# Remote-driven one-seat pod car

**Who and why**
- A mobility research laboratory runs trials on closed estates and gardens. It needs a small electric car with a closed cabin and one seat, driven over radio by an operator at a desk.
- Three cars a year.

**Performance**
- One rider of up to 120 kg.
- 48 V supply, 750 W of traction power.
- Top speed between 9 and 12 km/h; a steady climb of 8% with the rider.
- 45 minutes of driving on a charge, on mostly level paths.
- Turns round between kerbs 6.5 m apart.
- Every wheel keeps the ground where the path steps 15 mm under one of them.

**Size and mass**
- At most 1.7 m long, for the laboratory's trailer, and 1.8 m high over everything.
- Passes a 1.2 m gate, also with the wheels turned.
- At most 100 kg without the rider.
- At least 60 mm of ground clearance when empty.

**Safety**
- If the radio link or the controller drops out, or a stop is pressed, the car stops by itself within 4 m from top speed on the level.
- The rider and a person outside can each stop it by hand.
- Two people can push a dead car away.
- A bystander may lean on the cabin: 200 N sideways, 1.2 m above the ground.

**Surroundings and interfaces**
- Private paved paths, showers, spray.
- Uses the site's 802.11ac network.
- Carries the laboratory's computer: 105 x 105 x 65 mm, 12 V, 30 W.
- The operator needs pictures and distances ahead, behind and to both sides.
- Researchers reach the computer and its plugs without tools.

**Maker**
- A prototype vehicle shop for metal, wood, plastics and electronics. Foundries, moulders, laminators, platers and the usual trade catalogues are within reach.

## Design

## What the car must pull, carry and stop

I take 80 kg of car and 120 kg of rider.

- **Climb:** an 8% slope asks 157 N, and rolling at 2% another 39 N. That is 196 N, or 28 N m at a 145 mm wheel radius.
- **Front wheel:** with at most 45% of the mass in front, 441 N at rest. I double it to 900 N for a bump.
- **Rear wheel:** with 60% behind, 589 N, so 1,180 N over a bump.
- **Leaning bystander:** 200 N acts 0.845 m above the cabin's foot, 169 N m. Feet 684 mm apart see 247 N, so every foot gets 250 N.

## Layout

| Choice | Taken | Rejected, and why |
|---|---|---|
| Wheels | Four | Three: with one in front, the half track at the seat shrinks from 399 to 232 mm. With the mass centre estimated 0.62 m up, it tips at 0.37 g; full lock at top speed asks about 0.48 g. Narrowing the lock would cure that, but not a bystander's lean: 200 N x 1.2 m = 240 N m against 785 N x 232 mm = 182 N m for the empty car |
| Uneven ground | Front beam that rocks 1.5° | Four sprung corners: arms, springs and jointed drive shafts for a car that does 11 km/h |
| Drive | One motor and a differential | Two hub motors: 17 N m each without gearing, and two holding brakes of about 30 N m instead of one of 4 N m |
| Body | Formed ABS shells | Hand-laid glass fibre: its uneven back suits neither bonded feet nor an inner door panel |

Wheelbase is 1,150 mm, the tyres are 290 mm across, and the tracks are 750 rear and 876 front. The cabin stands on a low black skirt, with battery and power electronics under the seat.

## Fifteen to one above 70 mm of clearance

The motor gives 2.36 N m at 3,035 rpm. A ratio of 15.25 gives 199 rpm and 10.9 km/h. One stage with a 17-tooth, module 1 pinion would need a 259 mm wheel, but the case may reach only 75 mm below the axle. So there are two stages: 28:110 at module 1 and 17:66 at module 2. After about 5% loss the axle gets 34 N m against the 28 needed.

At 64 N m peak the final mesh carries 64/0.066 = 970 N. The differential is rated at 100 N m. Two 6202 bearings carry the layshaft.

Each half shaft is 20 mm at its outer bearing: 1,180 N x 73 mm / 785 mm³ = 110 MPa in 42CrMo4.

## Steering on a rocking beam

Rack and motor ride on the beam, so rocking doesn't steer. A 12 N m gearmotor on a 13.5 mm pitch radius pushes 889 N. Turning the wheels at rest needs an estimated 370 N, still to be tested. Lock to lock takes 310/150 = 2.1 s.

The beam is 31.75 x 50.8 x 2 tube: 900 N x 438 mm / 4,050 mm³ = 97 MPa at the pivot's hole. Two 100 N/mm rubber springs centre it, and forks on the frame end its rocking.

## Stopping with the power gone

A contactor feeds all three drives. All three stop buttons, the door contact and a 0.1 s watchdog hold it in. When it opens, a spring closes the motor's 4 N m brake: 61 N m at the axle, 421 N at the tyres, 2.1 m/s². From 3.02 m/s that takes 2.2 m, plus closing time.

In normal driving a 300 N actuator pulls two cable disc brakes. Spring cartridges share its pull, 150 N to each cable. Its 20 mm stroke takes 0.3 s.

## Frame and cabin

The rails are 31.75 mm square tube with a 1.5 mm wall. With the rider as one load in mid-span, each sees 600 N x 1,150 / 4 / 1,600 mm³ = 108 MPa at a screw hole, doubled over a bump, against a yield of 355 MPa. Fatigue there, at the welds of frame and beam and at the half shafts' shoulders is still to be worked out.

A one-piece cabin would be drawn 1.1 m deep. Three shells keep each draw under 0.4 m; straps behind the seams locate them and back the welds. A 2 mm inner panel makes the door a closed box.

## Materials and processes for three cars a year

No piece justifies an injection mould or casting die.

| Pieces | Material | Process, and what it asks |
|---|---|---|
| Frame tubes, hoop, beam | S355 | Sawn or bent tube, welded in a jig |
| Side, nose and axle pads, saddles, beam guides, steering arms | S355 | Laser-cut flat plate |
| Rear pads, cradle, yokes | S235 | Laser-cut and bent; holes finished after bending |
| Axle flanges, bearing housings, stub axles | S355 | Turned, then welded |
| Floor, tray, heel board, back panel | 5052 | Laser-cut; the first three bent |
| Gear case, rack housing | 6061 | Milled; the case is split so that cutters reach in |
| Hubs | 6061 | Turned |
| Pinions, layshaft | C45 | Turned, hobbed, hardened |
| Gear wheels, rack | 42CrMo4 | Turned or milled, teeth cut |
| Half shafts | 42CrMo4 | Turned, keyways milled |
| Brake discs | Stainless 420 | Laser-cut, hardened, ground |
| Bushes | Phosphor bronze | Turned |
| Tie rods, hub spacers | S235 | Turned |
| Shells, skirt, fairing, door, mudguards | ABS | Vacuum formed, routed; needs draft |
| Windows, rear panel | Acrylic | Formed, routed |
| Feet, hinge leaves, sensor mounts | PA12 | Nylon powder printing; curved backs need no supports |
| Brake lens and lamp carrier; plate mount and beacon saddle | PETG; ASA | Filament printing |
| Control and lamp boards | FR4 | Etched, reflowed |

## Bought parts and wiring

Motor, differential, gearmotor, actuator, calipers, wheels, battery, converters, lamps, seat and sensors are bought. Four cameras and six ultrasonic rangers cover all four sides.

The battery feeds a 40 A fuse, an isolator and the contactor. The 12 V converter lies ahead of the contactor, so computer and radio stay alive after a stop. Looms pass through two grommets in the heel board. Cabin leads follow its walls and plug in at the rear. Two Bowden cables run from the tray to the calipers.

## Assembly and service

1. Weld and coat the frame; fit the floor.
2. Build the transaxle on a bench and screw it in. The differential enters the case 4 mm off its axis, because the final gear must pass the layshaft's bearing.
3. Pin on the front beam, then fit the rack.
4. Fit tray, heel board and harness.
5. Fit skirt, back panel, seat, fairing, mudguards and wheels.
6. Lower the cabin onto its six feet, screw it down, plug it in, press on the rear panel, hang the door and fit the side window.

The rear panel pulls off four ball studs and opens a hole about 440 x 575 mm onto computer, radio, plugs and brake release.

## Check against the brief

- **Rider, 120 kg:** met statically by calculation, 216 MPa against 355 MPa; fatigue is open, and the frame is to be load-tested.
- **48 V, 750 W:** met by the motor's rating.
- **Speed:** met, 10.9 km/h between 9 and 12.
- **8% climb:** met, 234 N against 196 N, or 204 N if the car weighs 88 kg.
- **45 minutes:** met on the level by calculation. 576 Wh allows 768 W on average, and rolling takes about 120 W, computer, radio and lamps 69 W; even doubled for losses, that is half. Full power throughout would miss it once losses count.
- **Turning:** met, 5.3 to 5.6 m from the two wheels' lock angles, against 6.5 m.
- **15 mm step:** met by calculation. The beam's travel suffices, 19.6 mm at the narrower rear track. A front wheel of the empty car lifts at 314 N x 438 mm = 138 N m, with only 40% of the mass in front; the springs ask 100 N/mm x 4.5 mm x 189 mm = 85 N m, and a rider only adds load to the wheels. Rubber of 300 N/mm would ask 255 N m and lift the wheel; the softer springs let the cabin sway more.
- **Length:** met, 1,475 mm of 1,700.
- **Height:** met, about 1,620 mm of 1,800 at the antenna tips.
- **Gate:** met, 990 mm straight and about 1.1 m at full lock, against 1.2 m.
- **Mass:** met. The design figure is 80 kg; a sum by groups gives 88 kg of the 100 allowed, to be weighed.
- **Clearance:** met, 70 mm empty against 60.
- **Stop in 4 m:** missed when one rear wheel stands on wet leaves. At an estimated grip of 0.2 the differential leaves 2 x 589 N x 0.2 = 236 N, which needs 3.9 m to stop the car, about 5.1 m with the delays. On good grip it is to be tested: 0.3 s of radio silence adds 0.9 m, about 3.4 m in all.
- **Stops by hand:** met. The rider has one button, and each flank has one outside, all in the same loop: with the right one alone, a person on the left would have to run round a moving car.
- **Pushing:** to be tested, because the front wheels must be turned by hand against the unpowered steering gearbox. Its back-driving torque has to be worked out first; if it is too high, the rack needs a release. A latching lever opens the holding brake. A hex key winds back the disc brakes if they were left on.
- **Leaning:** the empty car doesn't tip by calculation, 240 N m against 315 N m from both axles. But a rear wheel lifts, because the rear axle alone holds only 471 N x 375 mm = 177 N m, and the holding brake then lets the car roll. The spring-closed disc brakes asked for below must hold it. The feet's bond at 250 N each is still to be worked out and load-tested.
- **Showers and spray:** not shown. Door, windows and rear panel are sealed, but the 2 mm gap under the cabin isn't, and motor and controllers have no stated protection class. Settle both, then test with a hose.
- **Network and computer:** met, with an 802.11ac radio, a 105 x 105 x 65 mm place and a 120 W converter for 12 V.
- **Views and distances:** met, a camera and at least one ranger on each side.
- **Tool-free access:** met for computer and plugs; fuses and motor controller lie under the seat.
- **Yearly three:** suits the processes; not costed.

Two weak spots that must change, a limit for the controller, and a question for the laboratory:

- The holding brake works through an open differential, so one slipping wheel weakens it. When the power goes, springs must close the disc brakes too, and the self-locking actuator, which would hold them open, must give way to one that lets go; the springs' force, and a release for pushing, have to be worked out.
- After an emergency stop the steering has no power and no brake of its own. A relay must then short its motor to slow any swerve; the line the car keeps is to be tested, and pushing needs a way to open the relay.
- Full lock at top speed comes near the estimated 0.6 g at which the car tips, and an inner rear wheel can lift sooner, from about 0.4 g, because the front beam rocks. So the control board must narrow the lock with speed and allow all of it only below 8 km/h, at 0.48 x (8/10.9)² = 0.26 g; this function is still to be written and tested.
- The hoop carries electronics and is no roll bar. Whether the laboratory needs one is still to be asked; it would take a stronger hoop.

The model that follows has neither of the two changes yet. Next:

1. Settle the disc-brake springs, with their actuator and a release for pushing.
2. Settle the steering relay, with a way to open it for pushing. No car goes to the laboratory before both and the lock limit are done.

design.py (build123d, millimetres) builds the pieces and their assembly, and ends with product, the parts list, where each made piece names the folder of its shop programs. Part 1 of 4:

FILE: design.py
"""One-seat teleoperated electric pod car. x to the right, y forward, z up; the origin lies on the floor under the rear axle."""
import functools
import math

from build123d import *


# ---------------------------------------------------------------- main sizes
LENGTH, WIDTH, HEIGHT, WHEELBASE, CLEARANCE = 1475, 990, 1470, 1150, 70
TAIL = -170
NOSE = TAIL + LENGTH
REAR_TRACK, FRONT_TRACK = 750, 876  # the front tyres run in the middle of their mudguards
TYRE_D, TYRE_W, RIM_D = 290, 90, 203  # 8 inch rim; the tyre is as low as length and wheelbase ask
AXLE_Z = TYRE_D / 2
WEB, WHEEL_PCD, WHEEL_PILOT = 6, 70, 48
SIDES = (-1, 1)
LOW, HIGH = (Align.CENTER, Align.CENTER, Align.MIN), (Align.CENTER, Align.CENTER, Align.MAX)
LIGHT, THIN, MEDIUM, THICK, PLATE = 1.21, 1.9, 3.04, 4.76, 6.35  # stock sheets
PITCH = {3: 0.5, 4: 0.7, 5: 0.8, 6: 1, 8: 1.25, 10: 1.5, 12: 1.75}
CLEAR = {3: 3.4, 4: 4.5, 5: 5.5, 6: 6.6, 8: 9, 10: 11}
TAPPING_D, PILOT, CLINCH_HOLE, STANDOFF_HOLE, KEY_DEPTH = 4.2, 3.3, 8.7, 4.2, 3.5
RIVET_NUT_HOLE, RIVET_NUT_HEAD, RIVET_NUT_THREAD = 11, 0.5, (5, 13)  # thin-head rivet nut M8
SHEET_BEND, FLOOR_BEND, PLATE_BEND = 3, 5, 8

# ---------------------------------------------------------------- body
WALL, BOND, SEAM = 3, 0.15, 0.1
INSIDE = WALL + BOND
LINER, STRAP_W, BED = 2, 30, 2  # wall of door frame, jamb, seam straps and side windows; foam under the glazing
# Rows of the pod: z, rear y, front y, half width, y of the widest line, fullness of the rear
POD_ROWS = [(330, -72, 1277, 383, 310, 2.25), (460, -72, 1273, 378, 310, 2.3), (600, -70, 1250, 372, 310, 2.5), (750, -66, 1206, 367, 310, 2.6),
            (900, -61, 1143, 363, 310, 2.6), (1050, -53, 1066, 353, 310, 2.6), (1170, -38, 992, 338, 310, 2.6), (1260, -15, 927, 319, 320, 2.6),
            (1350, 28, 846, 291, 340, 2.6), (1410, 78, 772, 259, 360, 2.6), (1445, 135, 702, 207, 380, 2.6), (1463, 205, 625, 140, 395, 2.5), (HEIGHT, 320, 500, 60, 410, 2.4)]
NOSE_FULLNESS, KEEL = 2.4, 1.5  # the keel gives the front shells draft at their seam
POD_SEAM = 255  # the pod is formed in three shells
RIM_Z, RIM_TAIL, RIM_GAP = 357, 364, 2
ARCH_Y, ARCH_R, EASE_R, ARCH_BACK, ARCH_FORE = 240, 700, 120, 17, 23  # the lip rises over the rear wheels
ARCH_TOP = RIM_Z + (ARCH_R + EASE_R) * (1 - math.cos(math.radians(ARCH_FORE)))
LEDGE_Z, LEDGE_OUT, TUB_FLARE, SKIRT_Z = RIM_Z - RIM_GAP, 14, 14, 102
TUB_SPLIT = 600
COCKPIT = [(175, 42), (255, 108), (255, 640), (300, 700), (300, 800), (225, 1000), (90, 1200)]  # half outline of the opening in the ledge
FRONT_ARCH, REAR_ARCH_R = (905, 1215, 300, 90), TYRE_D / 2 + 4  # wheel openings: from y, to y, top z, corner
# Rows of a rear fender: y, x of the crease, top z, outer x, z of the outer edge
FENDER_ROWS = [(TAIL - 20, 387, 270, 491, 206), (-60, 387, 347, 488, 306), (70, 387, 388, 482, 353), (200, 387, 408, 466, 368), (330, 380, 397, 440, 345), (460, 362, 345, 410, 280), (590, 335, 260, 370, 180)]
FENDER_IN, FENDER_R, FENDER_SECTIONS, CREASE_R, DRAFT = 254, 24, 16, 4, 2
DECK_Z, DECK_SLOPE, DECK_SET = 239, 33, 6
FIELD_W, FIELD_UP, KEY_UP, SOCKET_X = 336, 5, 36, 72  # the raised field on the deck, with key switch and charge socket
PANEL = [(211, 536), (236, 990), (230, 1163)]  # half outline of the dark rear panel
PANEL_R, PANEL_CROWN, LAP = 52, 8, 16
STUD_LAP, STUD_X, STUD_Z, STUD_GROMMET = 34, 70, (549, 1150), (10, 4.8)  # the panel pulls off for service
RING_Z, RING_W, RING_H, RING_BAND, RING_PLAY = 1088, 365, 66, 15, 0.5
RING_ARC, RING_Y, RING_FLANGE = 560, -41, 6  # radius and crown of the brake lamp's back, and its bonded flange
INDICATORS = [(173, 907), (202, 880), (173, 853)]
PLATE_W, PLATE_H, PLATE_Z, PLATE_Y = 283, 106, 580, -81
REAR_SONAR = (130, 443)
BEACON_Y, BEACON_W, BEACON_D, BEACON_H, SADDLE_TOP, BEACON_BOLT = 410, 350, 110, 62, 6, 42
ANTENNA_AT, ANTENNA_L, ANTENNA_LEAN = (146, 290), 165, 6
HANDLE_AT = (405, 960)
DOOR = [(350, 455), (930, 455), (930, 790), (705, 1300), (350, 1300)]  # side view
WINDOW = [(445, 870), (825, 870), (665, 1235), (445, 1235)]
WINDSCREEN = [(-250, 790), (250, 790), (180, 1385), (-180, 1385)]  # front view
DOOR_R, DOOR_GAP, WINDOW_R, SCREEN_R, DOOR_SWING = 90, 3, 70, 70, 70
# Door frame, jamb and seal: depths under the skin, and widths outward from the door's edge
FRAME_DEPTH, FRAME_EDGE, FRAME_STEP, WINDOW_STEP, LATCH_ACCESS = 26, -2, -25, 10, 34
JAMB_DEPTH, JAMB_EDGE, JAMB_STEP, JAMB_LIP, DOOR_SEAL = 16, 36, 12, -16, (-4, -14)
LINER_DRAFT, LINER_R = 3, 4.5
HINGE_Z, HINGE_OUT, KNUCKLE_R, HINGE_KNUCKLES, HINGE_SCREW = (540, 760), 9, 6, [25, 55, 60, 55, 25], (44, (40, 180))
CAM_DEPTH, CAM_L, KEEPER, KEEPER_H, REED, REED_AT = 32, 50, (38, 88), 110, (6, 30), (46, 24)  # keeper and reed contact behind the latch
DOOR_MAGNET, MAGNET_DROP = (10, 5), 10  # the magnet's pole faces the reed's lower blade, this far below its middle
HEAD_LAMP_AT, HEAD_LAMP_PITCH, HEAD_LAMP_DIP, HOUSING_H = (1286, 560), 54, 3, 58
FRONT_CAMERA_AT, CAMERA_DIP, REAR_CAMERA_Z, LENS_HOLE = (1246, 730), 15, 1000, 14
FRONT_SONAR_X, SONAR_OUT, SIDE_SONAR_Y, SIDE_CAMERA_Y, SENSOR_Z = 115, 13, 830, 760, 295
STOP_AT, LEFT_STOP_AT, RIDER_STOP_AT, CONSOLE_W, CONSOLE_DEPTH, CONSOLE_LEAD = (960, 640), (292, 640), (760, 760), 64, 50, 18  # outside on the right, on the left behind the door, and before the rider's right hand
FOOT_T, FOOT_HOLE, LEAD_HOLE = 6, 8, 8  # the feet float 1 each way on their screws
SENSOR_HOLE, LAMP_HOLE, SWITCH_HOLE, ANTENNA_HOLE = 22, 16.5, 20.5, 6.5

# ---------------------------------------------------------------- frame
TUBE, TUBE_WALL, POST, POST_WALL, HOOP, TUBE_R = 31.75, 1.5, 25.4, 1.2, 19.05, 2.5
RAIL_X, RAIL_TAIL, NOSE_Y, NOSE_X, RAIL_BEND = 210, -126, 1240, 100, 100
FRAME_Z, FRAME_TOP = CLEARANCE + TUBE / 2, CLEARANCE + TUBE
RAIL_PATH = [(-RAIL_X, RAIL_TAIL), (-RAIL_X, NOSE_Y - RAIL_X + NOSE_X), (-NOSE_X, NOSE_Y), (NOSE_X, NOSE_Y), (RAIL_X, NOSE_Y - RAIL_X + NOSE_X), (RAIL_X, RAIL_TAIL)]
CROSS_Y, POST_Y, NOSE_POST_X = (-108, 270, 930), (270, TUB_SPLIT), 45
PAD_Z = LEDGE_Z - WALL
UPPER_TOP = PAD_Z - PLATE
UPPER_TAIL, BEARER_HALF = -12, 362
SIDE_PAD_X, PAD_HOLE, NOSE_HOLE, REAR_PAD_X, REAR_PAD_W, REAR_PAD_HOLE = 342, 22, 72, 190, 66, 32
REAR_FOOT_X = 2 * REAR_PAD_X - RAIL_X  # a straight driver reaches its screw through the rear opening
HOOP_Y, HOOP_TOP, HOOP_BEND, RECEIVER_EAR = 100, 1290, 80, 32
SEAT_Y, SEAT_W, SEAT_PAN, SEAT_Z = (330, 550), 470, 8, UPPER_TOP + RIVET_NUT_HEAD
BELT_AT, BELT_W, BELT_RISE, BELT_END = (280, 45), 47, 140, 3
TRAY_Y, FLOOR_Y, FLOOR_X, TOE_ANGLE, TOE_H, TOE_X = (284, 586), (615, 950), 375, 80, 220, 240
SPLASH_X, SPLASH_H = (270, 430), (60, 180)  # the tray's rear wall stands higher in line with the tyres
HEEL_Y, HEEL_X, HEEL_TOP, HEEL_SCREW_Z, POST_NOTCH = TUB_SPLIT + POST / 2, 380, 340, (135, 290), (36, 8)
LOOM_X, LOOM_Z, LOOM_GROMMET, SHEATH_GROMMET, WIND_HOLE = 300, 301, (30, 24), (14, 5), 12  # grommets: hole, bore
OUTRIGGER_X, OUTRIGGER_Y = 345, 740  # under the floor, where the rider steps in
DECK_TOP = FRAME_TOP + THIN
TRAY_SCREWS = [(s * RAIL_X, y) for s in SIDES for y in (305, 565)]
FLOOR_SCREWS = [(s * RAIL_X, y) for s in SIDES for y in (640, 770, 900)]
BACK_Z, BACK_SCREW_Z = (545, 830), (560, 810)
BUFFER_X, BUFFER_D, BUFFER_H, ROCK = 189, 30, 18, 1.5  # rubber springs under the beam, 0.7 preloaded
GUIDE_X, GUIDE_TAIL, GUIDE_PLAY, GUIDE_PRONGS = RAIL_X + TUBE / 2, 1030, 0.7, (160, 134)

# ---------------------------------------------------------------- transaxle
FIRST_M, MOTOR_TEETH, FIRST_TEETH = 1, 28, 110
FINAL_M, LAY_TEETH, FINAL_TEETH = 2, 17, 66
BACKLASH = 0.1
FIRST_RATIO, FINAL_RATIO = FIRST_TEETH / MOTOR_TEETH, FINAL_TEETH / LAY_TEETH  # 15.25 in all: 10.88 km/h at 3035 rpm
LAY_AT = (FINAL_M * (LAY_TEETH + FINAL_TEETH) / 2, 0)
MOTOR_AT = (LAY_AT[0], FIRST_M * (MOTOR_TEETH + FIRST_TEETH) / 2)
MOTOR_SQUARE, MOTOR_PILOT, MOTOR_BOLT, MOTOR_SHAFT, MOTOR_KEY = 86, 73, 34.8, 14, 5  # 86 frame
MOTOR_JOURNAL, MOTOR_SHOULDER, MOTOR_END, MOTOR_THREAD = 20, 4, 32, 12.5  # shoulder and shaft end from the flange; DIN 332 centre hole M5
CASE_ROOM, CASE_FLOOR, CASE_BOSS, CASE_FLANGE, CASE_WALL = 40, 45, 56, 10, 4.5
CASE_CIRCLES = [(0, 0, AXLE_Z - CLEARANCE), (*LAY_AT, 63), (MOTOR_AT[0] + MOTOR_BOLT, MOTOR_AT[1] + MOTOR_BOLT, 13), (MOTOR_AT[0] - MOTOR_BOLT, MOTOR_AT[1] + MOTOR_BOLT, 13)]
LUG_OUT, LUG_R = 6, 6.5
CASE_SCREW_AT, CASE_DOWEL_AT = [(0, 180), (0, 235), (1, 290), (1, 5), (2, 30), (3, 105), (0, 135)], [(0, 157), (1, 328)]  # circle, angle
BREATHER_AT, CASE_THREAD, END_FLOAT, DOWEL_HOLE = (95, 85), 10, 0.1, {1: 4.98, -1: 5.02}
DOWEL_SLOT = 5.8, 5.04  # the left half takes the second dowel in a slot that points at the first
BEARINGS = {"6001": (12, 28, 8), "6004": (20, 42, 12), "6005": (25, 47, 12), "6202": (15, 35, 11), "6203": (17, 40, 12)}
DIFF_D, DIFF_PCD, FINAL_W, FINAL_Z, FIRST_Z = 68, 80, 14, 4, 24
FLANGE_PCD, OUTPUT_D, RETAINER_PCD, DISC_PCD, DISC_D = 62, 32, 55, 44, 140  # six-bolt brake disc
AXLE_TUBE, AXLE_TUBE_WALL, TUBE_FROM, TUBE_TO, BEARING_X, SHAFT_FROM = 38.1, 2.5, 72, 280, 296, 9
HUB_FLANGE, DISC_THREAD, HUB_SET = 12, 10, 16
HUB_X = BEARING_X + BEARINGS["6004"][2]
RELEASE_AT, RELEASE_LEAN, RELEASE_SWING, RELEASE_SOCKET, RELEASE_L = (45, 156), 32, 12, 22, 180  # hand release of the holding brake
# Turned pieces: (diameter, length) steps from z = 0, outside and bore
FINAL_BLANK = [(FINAL_M * (FINAL_TEETH + 2), FINAL_W)], [(DIFF_D + 0.02, FINAL_W)]
FIRST_BLANK = [(FIRST_M * (FIRST_TEETH + 2), 14)], [(20, 14)]
MOTOR_PINION_W, MOTOR_PINION_L = 16, MOTOR_END - MOTOR_SHOULDER + 1  # it slides on the keyed shaft; an end screw clamps its hub to the shoulder
MOTOR_PINION = [(FIRST_M * (MOTOR_TEETH + 2), MOTOR_PINION_W), (24, MOTOR_PINION_L - MOTOR_PINION_W)], [(MOTOR_SHAFT + 0.02, MOTOR_PINION_L)]
END_WASHER = 5.5, 18, 2  # DIN 440 R
LAYSHAFT = [(15.01, 11), (20, 42), (FINAL_M * (LAY_TEETH + 2), 18), (26, 4), (20.04, 14), (15.01, 13)], []
TUBE_FLANGE = [(OUTPUT_D - 0.04, 3.5), (76.2, 8), (AXLE_TUBE, 8), (33, 8)], [(28, 7), (24, 20.5)]
BEARING_HOUSING = [(33, 8), (AXLE_TUBE, 12), (68, 16)], [(28, 24), (42, 12)]
HALF_SHAFT = [(16.97, 55), (20, 170), (25.4, 62), (20.01, 11.5), (19.98, 67.5), (12, 24)], []  # shoulder and k5 seat of a 6004
AXLE_SPACER = [(26, HUB_SET - 4), (33, 4)], [(20.1, HUB_SET)]
REAR_HUB = [(33.9, 2), (54, 34), (88, HUB_FLANGE), (WHEEL_PILOT - 0.1, 5)], [(20, 53)]
SHAFT_FLATS, HUB_KEY, LAY_KEY = (13, 27), (6, 40, 345), (6, 12)  # across, long; DIN 6885 keys: wide, long, at x
LAY_PINION, LAY_KEY_Z = (53, 18), 82  # from the layshaft's left end
FINAL_HOLES, FIRST_HOLES = (6, 97, 18), (7, 68, 25)  # lightening holes: count, circle, diameter
DISC_X = HUB_X + HUB_SET + REAR_HUB[0][0][1] - THIN
CALIPER_EAR, LEVER_Z, LEVER_L, LEVER_X = (33, 62), 64, 40, -29
SADDLE_W, SADDLE_L, SADDLE_H, SADDLE_BOLT, AXLE_PAD = 19.05, 76, 31.5, 28, 9.53
SADDLE_Z = FRAME_TOP + AXLE_PAD

# ---------------------------------------------------------------- front axle and steering
CASTER, KINGPIN_X, BEAM_W, BEAM_H, BEAM_WALL = 4, 355, 31.75, 50.8, 2
YOKE_BACK, YOKE_GAP, YOKE_W, YOKE_TIP = 60, 67.5, 40, 13.5  # grip of an ISO 7379 12 x 80 shoulder screw
BLOCK, BLOCK_H, PIVOT_Y, CRADLE_W, CRADLE_R, SLEEVE_HOLE = 28.575, 61, 7, 60, 12, 22.5
PIN_D, BUSH_SEAT, YOKE_TAPER, ARM_EYE = 12, 16, 35, 10.2
BUSH = [(BUSH_SEAT + 0.04, 15), (24, 2.95)], [(PIN_D + 0.05, 17.95)]
PIVOT_SLEEVE = [(22.225, BLOCK_H)], [(BUSH_SEAT, BLOCK_H)]
STUB_FROM, STUB_SEAT = BLOCK / 2 - 4, FRONT_TRACK / 2 - KINGPIN_X - 32
STUB_AXLE = [(BUSH_SEAT - 0.1, 4), (23.812, STUB_SEAT - BLOCK / 2), (16.99, 45), (12, 22)], []
FRONT_HUB = [(54, 18), (88, HUB_FLANGE), (WHEEL_PILOT - 0.1, 18)], [(39.98, 13), (35, 22), (39.98, 13)]
HUB_SPACER = [(22.225, 22)], [(17.5, 22)]
RACK_Y, RACK_Z, RACK_D, RACK_EYE, RACK_FLAT, ARM_IN = -76, 8, 19.05, 150, 3, 24
RACK_M, PINION_TEETH, RACK_GAPS, STEER = 1.5, 18, 20, 155
PINION_Y = RACK_Y - RACK_D / 2 + RACK_M - RACK_M * PINION_TEETH / 2
RACK_RATE = math.pi * RACK_M * PINION_TEETH / 360
RACK_TRAVEL = STEER * RACK_RATE
RACK_HALF, RACK_LAND, RACK_SLOT_W, RACK_SLOT_DEEP = RACK_EYE + 14, 17, 6.1, 4
STEER_SHAFT, STEER_KEY, MAGNET_HOLE, HOUSING_THREADS = 12, 4, 20, {3: 7, 5: 9.5, 6: 13}
STEER_PINION = [(RACK_M * (PINION_TEETH + 2), 20)], [(STEER_SHAFT + 0.03, 20)]  # it slides on the gearmotor's keyed shaft, and retaining compound holds it there
HOUSING_X, HOUSING_Y, HOUSING_Z, HOUSING_POCKET = 45, (-128, -58), (-16, 34), (33, 37)
HOUSING_SCREWS, GEARMOTOR_BOLT, ENCODER_BOLT = [(s * 36, y) for s in SIDES for y in (-118, -98)], 22, 21
RACK_BORE, PINION_SEAT, STOP_HOLE = 24, BEARINGS["6001"][1] - 0.02, 5.98
RACK_BUSH = [(RACK_BORE + 0.05, 20), (30, 10)], [(RACK_D + 0.08, 30)]
ROD_END_L, BALL_W = 43, 14  # ISO 12240-4 rod end, M10 female
TIE_SPAN = KINGPIN_X - ARM_IN - RACK_EYE
TIE_ROD = [(10, 26), (12.7, TIE_SPAN - 2 * ROD_END_L - 20), (10, 26)], []
EYE_Z = RACK_Z + RACK_FLAT
LOCK_IN, LOCK_OUT, TIE_SWING = 34.5, 27, (-1.5, 9)  # the inner and the outer wheel, and the right tie rod, from stop to stop
GUARD_R, GUARD_HALF, GUARD_EDGE, GUARD_CUT, GUARD_DRAFT, GUARD_BACK, GUARD_OPEN, GUARD_SCREW, GUARD_RUBBER = 180, 61, 26, 45, 3, 16, 148, (60, 120), 1.5

# ---------------------------------------------------------------- electrics
BATTERY_AT, BATTERY, BAR_Y, BAR_W, BAR_SUNK, BATTERY_PAD = (-112, 440), (110, 250, 97), (-70, 70), 24, 2, 3
BATTERY_TOP = DECK_TOP + BATTERY_PAD + BATTERY[2]
SPACER, SPACER_WALL = 12.7, 2.5
BAR_SPAN, BAR_Z = BATTERY[0] + SPACER + 0.4, BATTERY_TOP - BAR_SUNK
# Units on the tray: x, y, width, length, height
TRAY_UNITS = {"Motor controller": (120, 385, 100, 150, 46), "Contactor": (72, 530, 50, 60, 56), "Fuse box": (152, 530, 90, 70, 38),
              "Converter 24 V": (268, 345, 58, 74, 30), "Converter 12 V": (338, 345, 58, 74, 30),
              "Steering driver": (268, 490, 60, 90, 26), "Inertial unit": (-290, 370, 40, 44, 16)}
ISOLATOR_AT, ISOLATOR, ISOLATOR_BOSS, ISOLATOR_SCREW = (-290, 215), (56, 44), 42, 21  # behind the heel board, with its knob in the cabin
# Units on the back panel: x, z, width, height, depth
BACK_UNITS = {"Computer": (-115, 745, 105, 105, 65), "Radio": (115, 745, 110, 100, 30)}
BOARDS = {"Control board": (-85, 615, 150, 100), "Lamp board": (105, 615, 110, 80)}
BOARD_T, BOARD_EDGE, BOARD_UP = 1.6, 5, 10 - THIN
EAR, EAR_OUT = 3, 7
ACTUATOR_Y, ACTUATOR_EARS, ROD_Z, BRAKE_STROKE = 395, [(s * 29, y) for s in SIDES for y in (15, 125)], 22, 20
STOP_Y, STOP_SCREWS, BOWDEN_X, CARTRIDGE_L, BAR_AT = 318, [(s * 24, 298) for s in SIDES], 25, 45, 355
ADJUSTER_IN, ADJUSTER_OUT, SHEATH_SEAT = 16, 8, 11  # thread before and behind the cable stop; floor of the cup
# Plugs on the boards: x, y from the board's middle
CONTROL_PLUGS = {name: (-56 + 16 * (k % 8), 80 * (k // 8) - 40) for k, name in enumerate(
    ["encoder", "inertial", "sonar 3", "sonar 5", "sonar 1", "throttle", "driver", "supply", "computer", "sonar 2", "sonar 4", "sonar 6", "contactor", "stop", "door", "lamps"])}
LAMP_PLUGS = {"link": (-28, 30), "left": (-8, 30), "brake": (6, 30), "beacon": (20, 30), "right": (34, 30), "supply": (-20, -30), "head": (25, -30)}


# ================================================================ helpers for the sculpted body
def even(rows, count):
    """Rows at even steps, on curves that pass through the given ones and never overshoot them."""
    steps = [math.hypot(b[0] - a[0], b[3] - a[3]) for a, b in zip(rows, rows[1:])]
    rates = [[(v - u) / h for u, v in zip(a, b)] for a, b, h in zip(rows, rows[1:], steps)]
    slopes = [rates[0], *([2 * p * q / (p + q) if p * q > 0 else 0 for p, q in zip(a, b)] for a, b in zip(rates, rates[1:])), rates[-1]]
    out = []
    for i in range(count):
        s, k = i * sum(steps) / (count - 1), 0
        while k < len(steps) - 1 and s > steps[k]:
            s, k = s - steps[k], k + 1
        t, h = s / steps[k], steps[k]
        out.append([(1 + 2 * t) * (1 - t) ** 2 * a + t * (1 - t) ** 2 * h * p + t * t * (3 - 2 * t) * b + t * t * (t - 1) * h * q for a, b, p, q in zip(rows[k], rows[k + 1], slopes[k], slopes[k + 1])])
    return out


def egg(z, rear, front, half, mid, fullness, count=32):
    """Points round a level, egg-shaped section, from the nose on."""
    points = []
    for k in range(count):
        s, c = math.sin(2 * math.pi * k / count), math.cos(2 * math.pi * k / count)
        n, depth = (NOSE_FULLNESS, front - mid) if c > 0 else (fullness, mid - rear)
        r = (abs(s) ** n + abs(c) ** n) ** (-1 / n)
        points.append(Vector(half * r * s, mid + depth * r * c, z))
    return points


def loop(points, from_tail=False):
    """A smooth closed line, which starts at the nose or at the tail."""
    start = len(points) // 2 * from_tail
    points = points[start:] + points[:start]
    return Wire([Edge.make_spline(points, periodic=True, parameters=list(range(len(points) + 1)))])


def keeled(points):
    """A smooth closed line whose two halves meet at the nose in a faint keel."""
    pace = (points[1] - points[-1]).length / 2
    tangents = [Vector(pace, 0, 0).rotate(Axis.Z, s * KEEL) for s in SIDES]
    return Wire([Edge.make_spline([*points, points[0]], tangents, parameters=list(range(len(points) + 1)), scale=False)])


@functools.cache
def pod_body(inset=0.0, smooth=False):
    """The pod as a solid, lofted through its rows; inset moves its surface inward, smooth leaves out the keel."""
    net, sections = [egg(*row) for row in even(POD_ROWS, 24)], []
    for i, row in enumerate(net):
        under, over, points = net[max(i - 1, 0)], net[min(i + 1, len(net) - 1)], []
        for k, point in enumerate(row):
            inward = (row[(k + 1) % len(row)] - row[k - 1]).cross(over[k] - under[k]).normalized()
            inward = Vector(inward.X, inward.Y, 0.5) if i == 0 else Vector(0, 0, -1) if i == len(net) - 1 else inward
            points.append(point + inward * inset)
        sections.append(loop(points, True) if smooth else keeled(points))
    return Solid.make_loft(sections)


def plan(z, grow, from_tail):
    """The pod's lowest section at height z, grown outward."""
    row = egg(z, *POD_ROWS[0][1:])
    return Face(loop([p + Vector(0, 0, 1).cross(row[(k + 1) % len(row)] - row[k - 1]).normalized() * grow for k, p in enumerate(row)], from_tail))


def tub_grow(z):
    return LEDGE_OUT + TUB_FLARE * (LEDGE_Z - z) / (LEDGE_Z - SKIRT_Z)


def rim_profile(drop=0.0):
    """Side view of all that lies under the pod's lip: a slope and an arch over the rear wheels that run out level."""
    with BuildSketch(Plane.YZ) as side:
        with BuildLine():
            arch = CenterArc((ARCH_Y, ARCH_TOP - ARCH_R), ARCH_R - drop, 90 + ARCH_BACK, -ARCH_BACK - ARCH_FORE)
            ease = JernArc(arch @ 1, arch % 1, EASE_R + drop, ARCH_FORE)
            tail = arch @ 0 - arch % 0 * 200
            Polyline(ease @ 1, (NOSE + 100, RIM_Z - drop), (NOSE + 100, 0), (tail.X, 0), tail, arch @ 0)
        make_face()
    return side.sketch


def slope_plane(drop):
    """The sloping part of the ledge, this far under the lip, at the rear feet; its y runs uphill."""
    normal = Vector(0, -math.sin(math.radians(ARCH_BACK)), math.cos(math.radians(ARCH_BACK)))
    tangent = Vector(0, ARCH_Y, ARCH_TOP - ARCH_R) + normal * (ARCH_R - drop)
    return Plane(tangent + Vector(0, 1, math.tan(math.radians(ARCH_BACK))) * (UPPER_TAIL + REAR_PAD_HOLE - tangent.Y + normal.Y * (RIM_GAP + WALL - drop)), x_dir=(1, 0, 0), z_dir=normal)


@functools.cache
def tub_body(inset=0.0, front=True):
    """The black base under the pod: a drafted wall with a rounded ledge."""
    with BuildPart() as tub:
        loft([plan(z, tub_grow(z) - inset, front) for z in (SKIRT_Z - 40, ARCH_TOP + 20)])
        extrude(rim_profile(RIM_GAP + inset), WIDTH, both=True, mode=Mode.INTERSECT)
        wall = max((f for f in tub.faces() if f.geom_type == GeomType.BSPLINE), key=lambda f: f.area)
        fillet([e for e in wall.edges() if e.bounding_box().min.Z > DECK_Z], 7 - inset)
    return tub.part


def drawn_in(corners, before, after, step, inset):
    """A section's corners with each side moved inward; a side that slopes from row to row moves further, for an even wall."""
    sides = []
    for k in range(len(corners)):
        along = (corners[k] - corners[k - 1]).normalized()
        inward = Vector(-along.Y, along.X)
        slope = inward.dot(after[k] + after[k - 1] - before[k] - before[k - 1]) / (2 * step)
        sides.append((corners[k] + inward * inset * math.hypot(1, slope), along))
    return [p + u * ((q - p).cross(v).Z / u.cross(v).Z) for (p, u), (q, v) in zip(sides, sides[1:] + sides[:1])]


@functools.cache
def fender_body(inset=0.0):
    """The right rear fender: a band over the wheel, a creased shoulder and an upright tail."""
    foot, lean, sections, stations = SKIRT_Z - 50, math.tan(math.radians(DRAFT)), [], even(FENDER_ROWS, FENDER_SECTIONS)
    rows = [[Vector(p) for p in ((FENDER_IN - 2 * lean * (top - foot), foot), (outer + lean * (edge - foot), foot), (outer, edge), (crease, top), (FENDER_IN, top))] for _, crease, top, outer, edge in stations]
    for k, row in enumerate(rows):
        a, b = max(k - 1, 0), min(k + 1, len(rows) - 1)
        with BuildSketch(Plane.XZ.offset(-stations[k][0])) as section:
            Polygon(*drawn_in(row, rows[a], rows[b], stations[b][0] - stations[a][0], inset), align=None)
            fillet(section.vertices().filter_by(lambda v: v.Y > foot + 10), FENDER_R - inset)
        sections.append(section.sketch)
    with BuildPart() as fender:
        loft(sections)
        split(bisect_by=Plane((0, TAIL + inset, SKIRT_Z), z_dir=(0, 1, -lean)), keep=Keep.TOP)
        fillet([e for e in fender.faces().sort_by(Axis.Y)[0].edges() if e.center().Z > foot + 10], 8 - inset)
    return fender.part


def deck_plane(up=0.0):
    """The slope between bumper and collar; its y runs uphill."""
    return Plane((0, TAIL + DECK_SET + 5, DECK_Z), x_dir=(1, 0, 0), z_dir=(0, -math.sin(math.radians(DECK_SLOPE)), math.cos(math.radians(DECK_SLOPE)))).offset(up)


def deck_body(inset=0.0):
    """Bumper and deck between the fenders."""
    knee, crest = deck_plane().origin, deck_plane().from_local_coords((0, 190))
    with BuildPart() as deck:
        with BuildSketch(Plane.YZ) as side:
            Polygon((TAIL + DECK_SET - 2, SKIRT_Z - 20), (120, SKIRT_Z - 20), (120, crest.Z), (crest.Y, crest.Z), (knee.Y, knee.Z), align=None)
            fillet(side.vertices().filter_by(lambda v: abs(v.Y - knee.Z) < 0.1), 8)
            if inset:
                offset(amount=-inset)
        extrude(amount=FENDER_IN + 35, both=True)
    return deck.part


def field_body(inset=0.0):
    with BuildPart() as field:
        with BuildSketch(deck_plane(-20 + inset)):
            with Locations((0, 14 + 85)):
                RectangleRounded(FIELD_W - 2 * inset, 170 - 2 * inset, 12 - inset)
        extrude(amount=20 + FIELD_UP - 2 * inset)
        fillet(field.faces().sort_by(Axis(deck_plane().origin, deck_plane().z_dir))[-1].edges(), 7 - inset)
    return field.part


def creases(body, sign=1, where=lambda box: box.max.Z > SKIRT_Z):
    """The hollow edges of a body, or with sign -1 its ridges; by default, those above the skirt's lower rim."""
    sides = {}
    for face in body.faces():
        for edge in face.edges().filter_by(lambda e: where(e.bounding_box(optimal=False))):
            sides.setdefault(edge, []).append((face.normal_at(edge @ 0.5), edge % 0.5))
    return [edge for edge, ((normal, along), *other) in sides.items() if other and sign * normal.cross(along).dot(other[0][0]) > 0.14]


@functools.cache
def skirt_body(inset=0.0):
    """All that the rear skirt is formed over, as one solid."""
    fender = fender_body(inset)
    with BuildPart() as skirt:
        add(tub_body(inset, False))
        add(fender)
        add(fender.mirror(Plane.YZ))
        add(deck_body(inset))
        add(field_body(inset))
        fillet(creases(skirt.part), CREASE_R + inset)
    return skirt.part


def block(x0, x1, y0, y1, z0, z1):
    return Solid.make_box(x1 - x0, y1 - y0, z1 - z0, Plane((x0, y0, z0)))


def hollow(outer, inner, z):
    """The wall between two bodies, open underneath at height z."""
    faces, rims = [], []
    for body in (outer, inner):
        *skin, floor = body.split(Plane.XY.offset(z)).faces().sort_by(lambda f: abs(f.center().Z - z) < 1e-3 and f.geom_type == GeomType.PLANE)
        faces += skin
        rims.append(floor.outer_wire())
    return Solid(Shell([*faces, Face(rims[0], rims[1:])])).fix()


@functools.cache
def pod_layer(depth, thickness=WALL, smooth=False):
    """A layer of the pod's shape, this far inside its surface."""
    return hollow(pod_body(depth, smooth), pod_body(depth + thickness, smooth), RIM_Z - 5)


def rounded_outline(plane, corners, radius, grow=0.0):
    with BuildSketch(plane) as outline:
        Polygon(*corners, align=None)
        fillet(outline.vertices(), radius)
        if grow:
            offset(amount=grow)
    return outline.sketch


def panel_outline(grow=0.0, shorter=0.0):
    """The dark rear panel from behind: bowed sides, a crowned head and foot."""
    (foot_x, foot_z), waist, (head_x, head_z) = PANEL
    foot_z, head_z = foot_z + shorter, head_z - shorter
    with BuildSketch(Plane.XZ) as outline:
        with BuildLine():
            for s in SIDES:
                ThreePointArc([(s * x, z) for x, z in ((foot_x, foot_z), waist, (head_x, head_z))])
            ThreePointArc((-head_x, head_z), (0, head_z + PANEL_CROWN), (head_x, head_z))
            ThreePointArc((-foot_x, foot_z), (0, foot_z - PANEL_CROWN), (foot_x, foot_z))
        make_face()
        fillet(outline.vertices(), PANEL_R - shorter / 2)
        if grow:
            offset(amount=grow)
    return outline.sketch


def service_outline():
    """The opening behind the rear panel; above and below it there is room for the panel's studs."""
    return panel_outline(-LAP, STUD_LAP - LAP)


def door_outline(grow=0.0):
    return rounded_outline(Plane.YZ, DOOR, DOOR_R, grow)


def window_outline(grow=0.0):
    return rounded_outline(Plane.YZ, WINDOW, WINDOW_R, grow)


@functools.cache
def lined_cabin(liner, inset=0.0):
    """The cabin, less the drafted step that the door's "frame" or the "jamb" is formed over; inset moves through the liner's wall."""
    step, depth = (FRAME_STEP, FRAME_DEPTH) if liner == "frame" else (JAMB_STEP, JAMB_DEPTH)
    outer, reach = -385, 190
    at_door = lambda box: box.max.X < -100
    with BuildPart() as buck:
        extrude(Pos(outer, 0, 0) * door_outline(step + inset), reach, dir=(1, 0, 0), taper=LINER_DRAFT)
        if liner == "frame":
            extrude(Pos(outer + reach, 0, 0) * window_outline(WINDOW_STEP - inset), reach, dir=(-1, 0, 0), taper=LINER_DRAFT, mode=Mode.SUBTRACT)
        add(pod_body(depth + inset), mode=Mode.SUBTRACT)
    with BuildPart() as cabin:
        add(pod_body(INSIDE + inset))
        add(buck.part, mode=Mode.SUBTRACT)
        fillet(creases(cabin.part, 1, at_door), LINER_R + inset)
        fillet(creases(cabin.part, -1, at_door), LINER_R - inset)
    return cabin.part


def screen_outline(grow=0.0):
    return rounded_outline(Plane.XZ.offset(-POD_SEAM), WINDSCREEN, SCREEN_R, grow)


def cockpit_outline():
    return rounded_outline(Plane.XY, COCKPIT + [(-x, y) for x, y in COCKPIT[::-1]], 60)


def front_arch_outline():
    rear, front, top, corner = FRONT_ARCH
    return rounded_outline(Plane.YZ, [(rear - 15, 0), (front + 15, 0), (front, top), (rear, top)], corner)


def rear_arch_outline():
    with BuildSketch(Plane.YZ) as arch:
        with Locations((0, AXLE_Z - 50)):
            SlotCenterToCenter(100, 2 * REAR_ARCH_R, rotation=90)
    return arch.sketch


def ring_outline(grow=0.0):
    with BuildSketch(Plane.XZ) as ring:
        with Locations((0, RING_Z)):
            SlotOverall(RING_W + 2 * grow, RING_H + 2 * grow)
    return ring.sketch


def seat_on(body, start, way):
    """The plane that touches a body where a ray from inside leaves it; its z points outward."""
    ray = Axis(start, way)
    point, normal = max(body.find_intersection_points(ray), key=lambda hit: (hit[0] - ray.position).dot(ray.direction))
    normal = normal if normal.dot(ray.direction) > 0 else -normal
    upright = Vector(0, 0, 1) if abs(normal.Z) < 0.9 else Vector(0, 1, 0)
    return Plane(point, x_dir=upright.cross(normal), z_dir=normal)


def flank(side, y, z, body=None):
    return seat_on(body or pod_body(), (0, y, z), (side, 0, 0))


def end_face(end, x, z, body=None):
    """end: -1 the rear, 1 the front."""
    return seat_on(body or pod_body(), (x, POD_SEAM, z), (0, end, 0))


def aimed(x, y, z, dip=0):
    """A plane that faces straight ahead, tipped down by dip."""
    return Plane((x, y, z), x_dir=(-1, 0, 0), z_dir=Vector(0, 1, 0).rotate(Axis.X, -dip))


def moved_on(plane, x, y=0.0, z=0.0):
    return Plane(plane.from_local_coords((x, y, z)), x_dir=plane.x_dir, z_dir=plane.z_dir)


@functools.cache
def seats(name):
    """Where the fittings of one kind sit on the body."""
    return {
        "indicator": lambda: [end_face(-1, s * x, z, pod_body(-BED - WALL)) for s in SIDES for x, z in INDICATORS],
        "rear lens": lambda: [end_face(-1, 0, REAR_CAMERA_Z, pod_body(-BED - WALL))],
        "panel stud": lambda: [end_face(-1, s * STUD_X, z) for s in SIDES for z in STUD_Z],
        "rear sonar": lambda: [end_face(-1, s * REAR_SONAR[0], REAR_SONAR[1]) for s in SIDES],
        "sonar mount": lambda: [end_face(1, s * FRONT_SONAR_X, SENSOR_Z, tub_body()) for s in SIDES],
        "front sonar": lambda: [aimed(*(seat.origin + Vector(0, SONAR_OUT, 0))) for seat in seats("sonar mount")],
        "side sonar": lambda: [flank(s, SIDE_SONAR_Y, SENSOR_Z, tub_body()) for s in SIDES],
        "side camera": lambda: [flank(s, SIDE_CAMERA_Y, SENSOR_Z, tub_body()) for s in SIDES],
        "head lamp": lambda: [aimed((k - 1.5) * HEAD_LAMP_PITCH, *HEAD_LAMP_AT, HEAD_LAMP_DIP) for k in range(4)],
        "nose lead": lambda: [end_face(1, HEAD_LAMP_PITCH, HEAD_LAMP_AT[1]), end_face(1, (STRAP_W + LEAD_HOLE) / 2 + 1, FRONT_CAMERA_AT[1] + 4)],
        "antenna": lambda: [seat_on(pod_body(), (s * ANTENNA_AT[0], ANTENNA_AT[1], 1000), (0, 0, 1)) for s in SIDES],
        "stop": lambda: [flank(1, *STOP_AT)],
        "left stop": lambda: [flank(-1, *LEFT_STOP_AT)],
        "rider stop": lambda: [flank(1, *RIDER_STOP_AT).offset(-CONSOLE_DEPTH).reverse()],
        "latch": lambda: [flank(-1, *HANDLE_AT)],
        "reed": lambda: [Plane(seats("latch")[0].from_local_coords((REED_AT[0], -KEEPER_H / 2, -REED_AT[1])), z_dir=seats("latch")[0].y_dir)],
        "door magnet": lambda: [seat_on(make_door_frame(), seats("latch")[0].from_local_coords((0, (REED[1] - KEEPER_H) / 2 - MAGNET_DROP, -16)), (0, -1, 0))],
        "key": lambda: [moved_on(deck_plane(FIELD_UP), 0, KEY_UP)],
        "socket": lambda: [moved_on(deck_plane(FIELD_UP), SOCKET_X, KEY_UP)],
        "hinge screw": lambda: [seat_on(pod_body(), hinge_plane().from_local_coords((-100, s * HINGE_SCREW[0], z)), hinge_plane().x_dir) for s in SIDES for z in HINGE_SCREW[1]],
        "beacon screw": lambda: [Plane((s * BEACON_BOLT, BEACON_Y, HEIGHT)) for s in SIDES],
        "beacon lead": lambda: [Plane((20, BEACON_Y + 25, HEIGHT))],
        "rear foot": lambda: [moved_on(slope_plane(RIM_GAP), s * REAR_FOOT_X) for s in SIDES],
        "skirt screw": lambda: [Plane((s * SIDE_PAD_X, TUB_SPLIT - PAD_HOLE, LEDGE_Z)) for s in SIDES] + [moved_on(slope_plane(RIM_GAP), s * RAIL_X) for s in SIDES],
        "side foot": lambda: [Plane((s * SIDE_PAD_X, TUB_SPLIT + PAD_HOLE, LEDGE_Z)) for s in SIDES],
        "nose foot": lambda: [Plane((s * NOSE_HOLE, NOSE_Y - 5, LEDGE_Z)) for s in SIDES],
        "fairing screw": lambda: [Plane((0, NOSE_Y - 5, LEDGE_Z))],
    }[name]()


@functools.cache
def hinge_plane():
    """z is the door's axis, x points out of the flank, y toward the door."""
    low, high = (flank(-1, DOOR[1][0] + DOOR_GAP / 2, z) for z in HINGE_Z)
    foot, head = low.offset(HINGE_OUT).origin, high.offset(HINGE_OUT).origin
    up, out = (head - foot).normalized(), low.z_dir + high.z_dir
    return Plane(foot, x_dir=out - up * out.dot(up), z_dir=up)


def shell_holes(piece):
    """(seat, diameter) of each hole that is drilled through a shell."""
    def holes(*kinds, side=None):
        return [(seat, d) for name, d in kinds for seat in seats(name) if side is None or seat.origin.X * side > 0]

    if piece in SIDES:
        hinge = [(seat, CLEAR[4]) for seat in seats("hinge screw")[:2] if piece < 0]
        return holes(("nose lead", LEAD_HOLE), ("stop", SENSOR_HOLE + 0.5), ("beacon screw", CLEAR[6]), ("beacon lead", LEAD_HOLE), ("antenna", ANTENNA_HOLE), ("left stop", SENSOR_HOLE + 0.5), side=piece) + hinge
    return {
        "rear": lambda: holes(("rear sonar", SENSOR_HOLE), ("panel stud", STUD_GROMMET[0])),
        "door": lambda: holes(("latch", SWITCH_HOLE)) + [(seat, CLEAR[4]) for seat in seats("hinge screw")[2:]],
        "frame": lambda: [(seats("latch")[0].offset(-FRAME_DEPTH), LATCH_ACCESS)],
        "panel": lambda: holes(("indicator", LAMP_HOLE), ("rear lens", LENS_HOLE)),
        "skirt": lambda: holes(("key", SWITCH_HOLE), ("socket", SWITCH_HOLE), ("rear foot", 8), ("skirt screw", CLEAR[6])),
        "fairing": lambda: holes(("sonar mount", SENSOR_HOLE + 6), ("side sonar", SENSOR_HOLE), ("side camera", SENSOR_HOLE), ("side foot", 8), ("nose foot", 8), ("fairing screw", CLEAR[6])),
    }[piece]()


def drills(holes):
    return [Solid.make_cylinder(d / 2, 12, seat.offset(-8)) for seat, d in holes]


# ================================================================ body pieces
def make_skirt():
    with BuildPart() as skirt:
        add(hollow(skirt_body(), skirt_body(WALL), SKIRT_Z))
        split(bisect_by=Plane.XZ.offset(-TUB_SPLIT + 1))
        extrude(cockpit_outline(), HEIGHT, dir=(0, 0, 1), mode=Mode.SUBTRACT)
        extrude(rear_arch_outline(), WIDTH, both=True, mode=Mode.SUBTRACT)
        add(drills(shell_holes("skirt")), mode=Mode.SUBTRACT)
    return skirt.part


def make_fairing():
    with BuildPart() as fairing:
        add(hollow(tub_body(), tub_body(WALL), SKIRT_Z))
        split(bisect_by=Plane.XZ.offset(-TUB_SPLIT - 1), keep=Keep.BOTTOM)
        extrude(cockpit_outline(), HEIGHT, dir=(0, 0, 1), mode=Mode.SUBTRACT)
        extrude(front_arch_outline(), WIDTH, both=True, mode=Mode.SUBTRACT)
        add(drills(shell_holes("fairing")), mode=Mode.SUBTRACT)
    return fairing.part


def make_pod_rear():
    with BuildPart() as shell:
        add(pod_layer(0))
        add(block(-WIDTH, WIDTH, TAIL, POD_SEAM - SEAM / 2, RIM_TAIL, HEIGHT + 10), mode=Mode.INTERSECT)
        extrude(rim_profile(), WIDTH, both=True, mode=Mode.SUBTRACT)
        extrude(service_outline(), POD_SEAM / 2, both=True, mode=Mode.SUBTRACT)
        add(drills(shell_holes("rear")), mode=Mode.SUBTRACT)
    return shell.part


def pod_side(side):
    """A front half of the pod, with its half of the windscreen opening and the doorway or the side window."""
    with BuildPart() as shell:
        add(pod_layer(0))
        add(block(*sorted((side * SEAM / 2, side * WIDTH)), POD_SEAM + SEAM / 2, NOSE, 0, HEIGHT + 10), mode=Mode.INTERSECT)
        extrude(rim_profile(), WIDTH, both=True, mode=Mode.SUBTRACT)
        extrude(screen_outline(-LAP), LENGTH, dir=(0, 1, 0), mode=Mode.SUBTRACT)
        extrude(door_outline(DOOR_GAP) if side < 0 else window_outline(-LAP), WIDTH, both=True, mode=Mode.SUBTRACT)
        add(drills(shell_holes(side)), mode=Mode.SUBTRACT)
    return shell.part


def make_pod_left():
    return pod_side(-1)


def make_pod_right():
    return pod_side(1)


def seam_strap(*box):
    """Bonded behind a seam of the pod: it locates the shells, and backs their weld."""
    with BuildPart() as strap:
        add(pod_layer(INSIDE, LINER))
        add(block(*box), mode=Mode.INTERSECT)
    return strap.part


def arch_section(y, depth):
    """Points over the cabin from flank to flank, in (x, z), this far under the skin."""
    points = [seat_on(pod_body(depth), (0, y, 1100), Vector(0, 0, 1).rotate(Axis.Y, a)).origin for a in range(-153, 154, 3)]
    return [(p.X, p.Z) for p in points]


def make_arch_strap():
    """Behind the seam of the rear shell."""
    with BuildPart() as strap:
        for y in (POD_SEAM - STRAP_W / 2, POD_SEAM + STRAP_W / 2):
            outer, inner = arch_section(y, INSIDE), arch_section(y, INSIDE + LINER)
            with BuildSketch(Plane.XZ.offset(-y)):
                with BuildLine():
                    for k in range(0, len(outer) - 1, 17):
                        Spline(outer[k:k + 18])
                        Spline(inner[k:k + 18])
                    Line(outer[0], inner[0])
                    Line(outer[-1], inner[-1])
                make_face()
        loft()
        split(bisect_by=Plane.XY.offset(round(ARCH_TOP) + 8))
    return strap.part


def make_roof_strap():
    return seam_strap(-STRAP_W / 2, STRAP_W / 2, POD_SEAM + STRAP_W / 2 + 1, NOSE, WINDSCREEN[2][1], HEIGHT)


def make_nose_strap():
    return seam_strap(-STRAP_W / 2, STRAP_W / 2, WHEELBASE, NOSE, RIM_Z + 5, WINDSCREEN[0][1])


def make_door():
    with BuildPart() as door:
        extrude(door_outline(), WIDTH, dir=(-1, 0, 0))
        extrude(window_outline(-LAP), WIDTH, both=True, mode=Mode.SUBTRACT)
        add(pod_layer(0), mode=Mode.INTERSECT)
        add(drills(shell_holes("door")), mode=Mode.SUBTRACT)
    return door.part


@functools.cache
def make_door_frame():
    """An inner panel, bonded to the skin round its edge and round the window: the two make a closed box."""
    with BuildPart() as frame:
        extrude(door_outline(FRAME_EDGE), WIDTH, dir=(-1, 0, 0))
        extrude(window_outline(-LAP), WIDTH, both=True, mode=Mode.SUBTRACT)
        add(hollow(lined_cabin("frame"), lined_cabin("frame", LINER), RIM_Z), mode=Mode.INTERSECT)
        add(drills(shell_holes("frame")), mode=Mode.SUBTRACT)
    return frame.part


def make_door_jamb():
    """A Z section, bonded inside the doorway: it stiffens sill, posts and lintel, and its lip carries the seal and leads rain round the opening."""
    with BuildPart() as jamb:
        extrude(door_outline(JAMB_EDGE), WIDTH, dir=(-1, 0, 0))
        extrude(door_outline(JAMB_LIP), WIDTH, both=True, mode=Mode.SUBTRACT)
        add(hollow(lined_cabin("jamb"), lined_cabin("jamb", LINER), RIM_Z), mode=Mode.INTERSECT)
    return jamb.part


def foam_ring(outline, edges, way, layer):
    """A strip of foam that is stuck round an opening, between two offsets of its outline."""
    with BuildPart() as ring:
        extrude(outline(edges[0]), LENGTH, dir=way)
        extrude(outline(edges[1]), LENGTH, both=True, mode=Mode.SUBTRACT)
        add(layer, mode=Mode.INTERSECT)
    return ring.part


def make_door_seal():
    """As squeezed, by a quarter."""
    return foam_ring(door_outline, DOOR_SEAL, (-1, 0, 0), pod_layer(INSIDE + LINER, JAMB_DEPTH - INSIDE - LINER))


def make_panel_seal():
    """As squeezed, by a third."""
    return foam_ring(lambda grow: Pos(0, POD_SEAM, 0) * panel_outline(grow), (-1, -9), (0, -1, 0), pod_layer(-BED, BED))


def make_windscreen_tape():
    return foam_ring(screen_outline, (-2, 2 - LAP), (0, 1, 0), pod_layer(-BED, BED - BOND, True))


def make_side_window_tape():
    return foam_ring(window_outline, (-2, 2 - LAP), (1, 0, 0), pod_layer(-BED, BED))


def make_door_window_tape():
    return foam_ring(window_outline, (-2, 2 - LAP), (-1, 0, 0), pod_layer(-BED, BED))


@functools.cache
def make_side_window():
    with BuildPart() as pane:
        extrude(window_outline(), WIDTH, dir=(1, 0, 0))
        add(pod_layer(-BED - LINER, LINER), mode=Mode.INTERSECT)
    return pane.part


def make_door_window():
    with BuildPart() as pane:
        add(make_side_window())
        mirror(about=Plane.YZ, mode=Mode.REPLACE)
    return pane.part


def make_windscreen():
    with BuildPart() as pane:
        extrude(screen_outline(), LENGTH, dir=(0, 1, 0))
        add(pod_layer(-BED - WALL, WALL, True), mode=Mode.INTERSECT)
    return pane.part


def make_rear_panel():
    with BuildPart() as pane:
        extrude(panel_outline(), POD_SEAM / 2, both=True)
        extrude(ring_outline(RING_PLAY), POD_SEAM, both=True, mode=Mode.SUBTRACT)
        add(pod_layer(-BED - WALL), mode=Mode.INTERSECT)
        add(drills(shell_holes("panel")), mode=Mode.SUBTRACT)
    return pane.part


def lamp_back(depth):
    """All that lies further in than the brake lamp's curved back, moved in by depth."""
    return Solid.make_cylinder(RING_ARC - depth, 200, Plane((0, RING_Y + RING_ARC, RING_Z - 100), x_dir=(0, 1, 0), z_dir=(0, 0, 1)))

def make_brake_lens():
    with BuildPart() as lens:
        extrude(ring_outline(), 80, both=True)
        extrude(ring_outline(-RING_BAND), 90, both=True, mode=Mode.SUBTRACT)
        add(lamp_back(0), mode=Mode.SUBTRACT)
        add(pod_body(-BED - WALL - 1), mode=Mode.INTERSECT)
    return lens.part


def make_brake_led_strip():
    with BuildPart() as strip:
        extrude(ring_outline(-3), 80, both=True)
        extrude(ring_outline(3 - RING_BAND), 90, both=True, mode=Mode.SUBTRACT)
        add(lamp_back(0.2), mode=Mode.INTERSECT)
        add(lamp_back(2), mode=Mode.SUBTRACT)
    return strip.part


def make_lamp_carrier():
    """A flange that is bonded behind the panel, a channel for strip and lens, and a hollow island flush with the panel."""
    with BuildPart() as island:
        extrude(ring_outline(-RING_BAND - BOND), 80, both=True)
        add(pod_body(-BED - WALL), mode=Mode.INTERSECT)
    with BuildPart() as pocket:
        extrude(ring_outline(-RING_BAND - WALL), 90, both=True)
        add(pod_body(-BED), mode=Mode.INTERSECT)
    with BuildPart() as channel:
        extrude(ring_outline(BOND), 90, both=True)
        add(lamp_back(2.1), mode=Mode.SUBTRACT)
    with BuildPart() as carrier:
        extrude(ring_outline(RING_FLANGE), 80, both=True)
        add(pod_body(BOND - BED), mode=Mode.INTERSECT)
        add(channel.part, mode=Mode.SUBTRACT)
        add(island.part)
        add(pocket.part, mode=Mode.SUBTRACT)
        add(lamp_back(5), mode=Mode.SUBTRACT)
        with Locations(Plane.XZ), Locations((0, RING_Z - (RING_H - RING_BAND) / 2)):
            Hole(3, 80)
    return carrier.part


def make_plate():
    with BuildPart() as plate:
        with BuildSketch():
            RectangleRounded(PLATE_W, PLATE_H, 4)
        extrude(amount=WALL)
    return plate.part


def make_plate_mount():
    with BuildPart() as mount:
        with BuildSketch(Plane.XZ.offset(-PLATE_Y - 0.1)), Locations((0, PLATE_Z + 10)):
            RectangleRounded(110, 36, 8)
        extrude(amount=-40)
        add(pod_body(-BED - WALL - BOND), mode=Mode.SUBTRACT)
    return mount.part


def camera_plane(end):
    """The face of the camera on the nose (1), or of that which looks through a hole in the rear panel (-1)."""
    return aimed(0, *FRONT_CAMERA_AT, CAMERA_DIP) if end > 0 else Plane(seats("rear lens")[0].origin + Vector(0, WALL + 5, 0), x_dir=(1, 0, 0), z_dir=(0, -1, 0))


def nose_cowl(face, w, h, holes, d):
    """A hood that is bonded on the nose and aims the fittings in its face."""
    with BuildPart() as cowl:
        with BuildSketch(face):
            RectangleRounded(w, h, h / 2 - 4)
        extrude(amount=-90)
        fillet(cowl.faces().sort_by(Axis.Y)[-1].edges(), 3)
        with BuildSketch(face.offset(-WALL)):
            RectangleRounded(w - 12, h - 12, h / 2 - 10)
        extrude(amount=-90, mode=Mode.SUBTRACT)
        with Locations(*holes):
            Hole(d / 2, 2 * WALL)
        add(pod_body(-BOND), mode=Mode.SUBTRACT)
    return cowl.part


def make_head_lamp_housing():
    return nose_cowl(aimed(0, *HEAD_LAMP_AT, HEAD_LAMP_DIP), 3 * HEAD_LAMP_PITCH + HOUSING_H, HOUSING_H, seats("head lamp"), LAMP_HOLE)


def make_front_camera_mount():
    return nose_cowl(camera_plane(1), 66, 42, [camera_plane(1)], SENSOR_HOLE)


def make_rear_camera_mount():
    """A hood that is bonded behind the panel and holds the camera level."""
    with BuildPart() as mount:
        with BuildSketch(camera_plane(-1).offset(-14)):
            RectangleRounded(46, 40, 6)
        extrude(amount=70)
        with Locations(camera_plane(-1)):
            Hole(SENSOR_HOLE / 2, 20)
            Cylinder(15, 80, align=LOW, mode=Mode.SUBTRACT)
        add(pod_body(BOND - BED), mode=Mode.INTERSECT)
    return mount.part


def sonar_mount(face):
    """A wedge that turns a front sonar straight ahead."""
    with BuildPart() as mount:
        with Locations(face):
            Cylinder(19, 40, align=HIGH)
            Hole(SENSOR_HOLE / 2, 50)
        fillet(mount.faces().sort_by(Axis.Y)[-1].outer_wire().edges(), 2)
        add(tub_body(-BOND), mode=Mode.SUBTRACT)
    return mount.part


def make_left_sonar_mount():
    return sonar_mount(seats("front sonar")[0])


def make_right_sonar_mount():
    return sonar_mount(seats("front sonar")[1])


def console_lead():
    """The hole in the console's underside; z points down."""
    face = seats("rider stop")[0]
    down = face.y_dir if face.y_dir.Z < 0 else -face.y_dir
    return Plane(face.offset(CONSOLE_LEAD - CONSOLE_DEPTH).origin + down * CONSOLE_W / 2, x_dir=face.x_dir, z_dir=down)


def make_stop_console():
    """Bonded inside the right flank; it holds the rider's stop button."""
    face = seats("rider stop")[0]
    with BuildPart() as console:
        with BuildSketch(face):
            RectangleRounded(CONSOLE_W, CONSOLE_W, 14)
        extrude(amount=-CONSOLE_DEPTH)
        fillet(console.faces().sort_by(Axis(face.origin, face.z_dir))[-1].edges(), 5)
        with BuildSketch(face.offset(2 * WALL + 2 - CONSOLE_DEPTH)):
            RectangleRounded(CONSOLE_W + 20, CONSOLE_W + 20, 24)
        extrude(amount=-10)
        with BuildSketch(face.offset(-WALL)):
            RectangleRounded(CONSOLE_W - 2 * WALL, CONSOLE_W - 2 * WALL, 14 - WALL)
        extrude(amount=-CONSOLE_DEPTH, mode=Mode.SUBTRACT)
        with Locations(face):
            Hole((SENSOR_HOLE + 0.5) / 2, 2 * WALL)
        with Locations(console_lead()):
            Hole(LEAD_HOLE / 2 + 1, 2 * WALL)
        add(pod_body(INSIDE), mode=Mode.INTERSECT)
    return console.part


def make_beacon_saddle():
    with BuildPart() as saddle:
        with BuildSketch(Plane.XY.offset(HEIGHT + SADDLE_TOP)), Locations((0, BEACON_Y)):
            SlotOverall(BEACON_W - 50, BEACON_D - 20)
        extrude(amount=-40)
        add(pod_body(-BOND, True), mode=Mode.SUBTRACT)
        with Locations(*seats("beacon screw")):
            Hole(CLEAR[6] / 2, 20)
        with Locations(*seats("beacon lead")):
            Hole(LEAD_HOLE / 2, 20)
    return saddle.part


def pod_foot(seat, width, turn):
    """An angle with two cheeks that is bonded inside the pod and screwed down through the ledge; its y points to the wall."""
    with BuildPart() as room:
        with BuildSketch(seat.offset(FOOT_T)), Locations(Rot(0, 0, turn)), Locations((0, 25)):
            RectangleRounded(width - 12, 100, 5)
        extrude(amount=45)
        add(pod_body(INSIDE + FOOT_T), mode=Mode.INTERSECT)
    with BuildPart() as foot:
        with BuildSketch(seat), Locations(Rot(0, 0, turn)), Locations((0, 30)):
            RectangleRounded(width, 90, 4)
        extrude(amount=45)
        add(room.part, mode=Mode.SUBTRACT)
        with Locations(seat):
            Hole(FOOT_HOLE / 2, 20)
        add(pod_body(INSIDE), mode=Mode.INTERSECT)
    return foot.part


def make_right_rear_foot():
    return pod_foot(seats("rear foot")[1], 56, -154)


def make_left_rear_foot():
    return pod_foot(seats("rear foot")[0], 56, 154)


def make_right_side_foot():
    return pod_foot(seats("side foot")[1], 40, -86)


def make_left_side_foot():
    return pod_foot(seats("side foot")[0], 40, 86)


def make_right_nose_foot():
    return pod_foot(seats("nose foot")[1], 50, -25)


def make_left_nose_foot():
    return pod_foot(seats("nose foot")[0], 50, 25)


def hinge_leaf(side):
    """The door's leaf (1) or the post's (-1). Their shoulders meet when the door is fully open."""
    hinge, length = hinge_plane(), sum(HINGE_KNUCKLES)
    shoulder = Vector(12, 0).rotate(Axis.Z, DOOR_SWING / 2)
    with BuildPart() as leaf:
        with BuildSketch(hinge):
            Polygon(*[(x, side * y) for x, y in [(0, 0), (shoulder.X, shoulder.Y), (5, 20), (5, HINGE_SCREW[0] + 6), (-1, HINGE_SCREW[0] + 12), (-25, HINGE_SCREW[0] + 12), (-25, 2.5), (-4, 2.5)][::side]], align=None)
            Circle(KNUCKLE_R)
        extrude(amount=length)
        for k, knuckle in enumerate(HINGE_KNUCKLES):
            if k % 2 == (side < 0):
                with Locations(hinge.offset(sum(HINGE_KNUCKLES[:k]) - 0.15)):
                    Cylinder(KNUCKLE_R + 0.4, knuckle + 0.3, align=LOW, mode=Mode.SUBTRACT)
        with Locations(hinge):
            Hole(2.55 if side < 0 else 2.65, 2 * length)
        with Locations(*seats("hinge screw")[side + 1:side + 3]):
            Hole(PILOT / 2, 10.6)
        add(pod_body(-BOND), mode=Mode.SUBTRACT)
    return leaf.part


def make_post_leaf():
    return hinge_leaf(-1)


def make_door_leaf():
    return hinge_leaf(1)
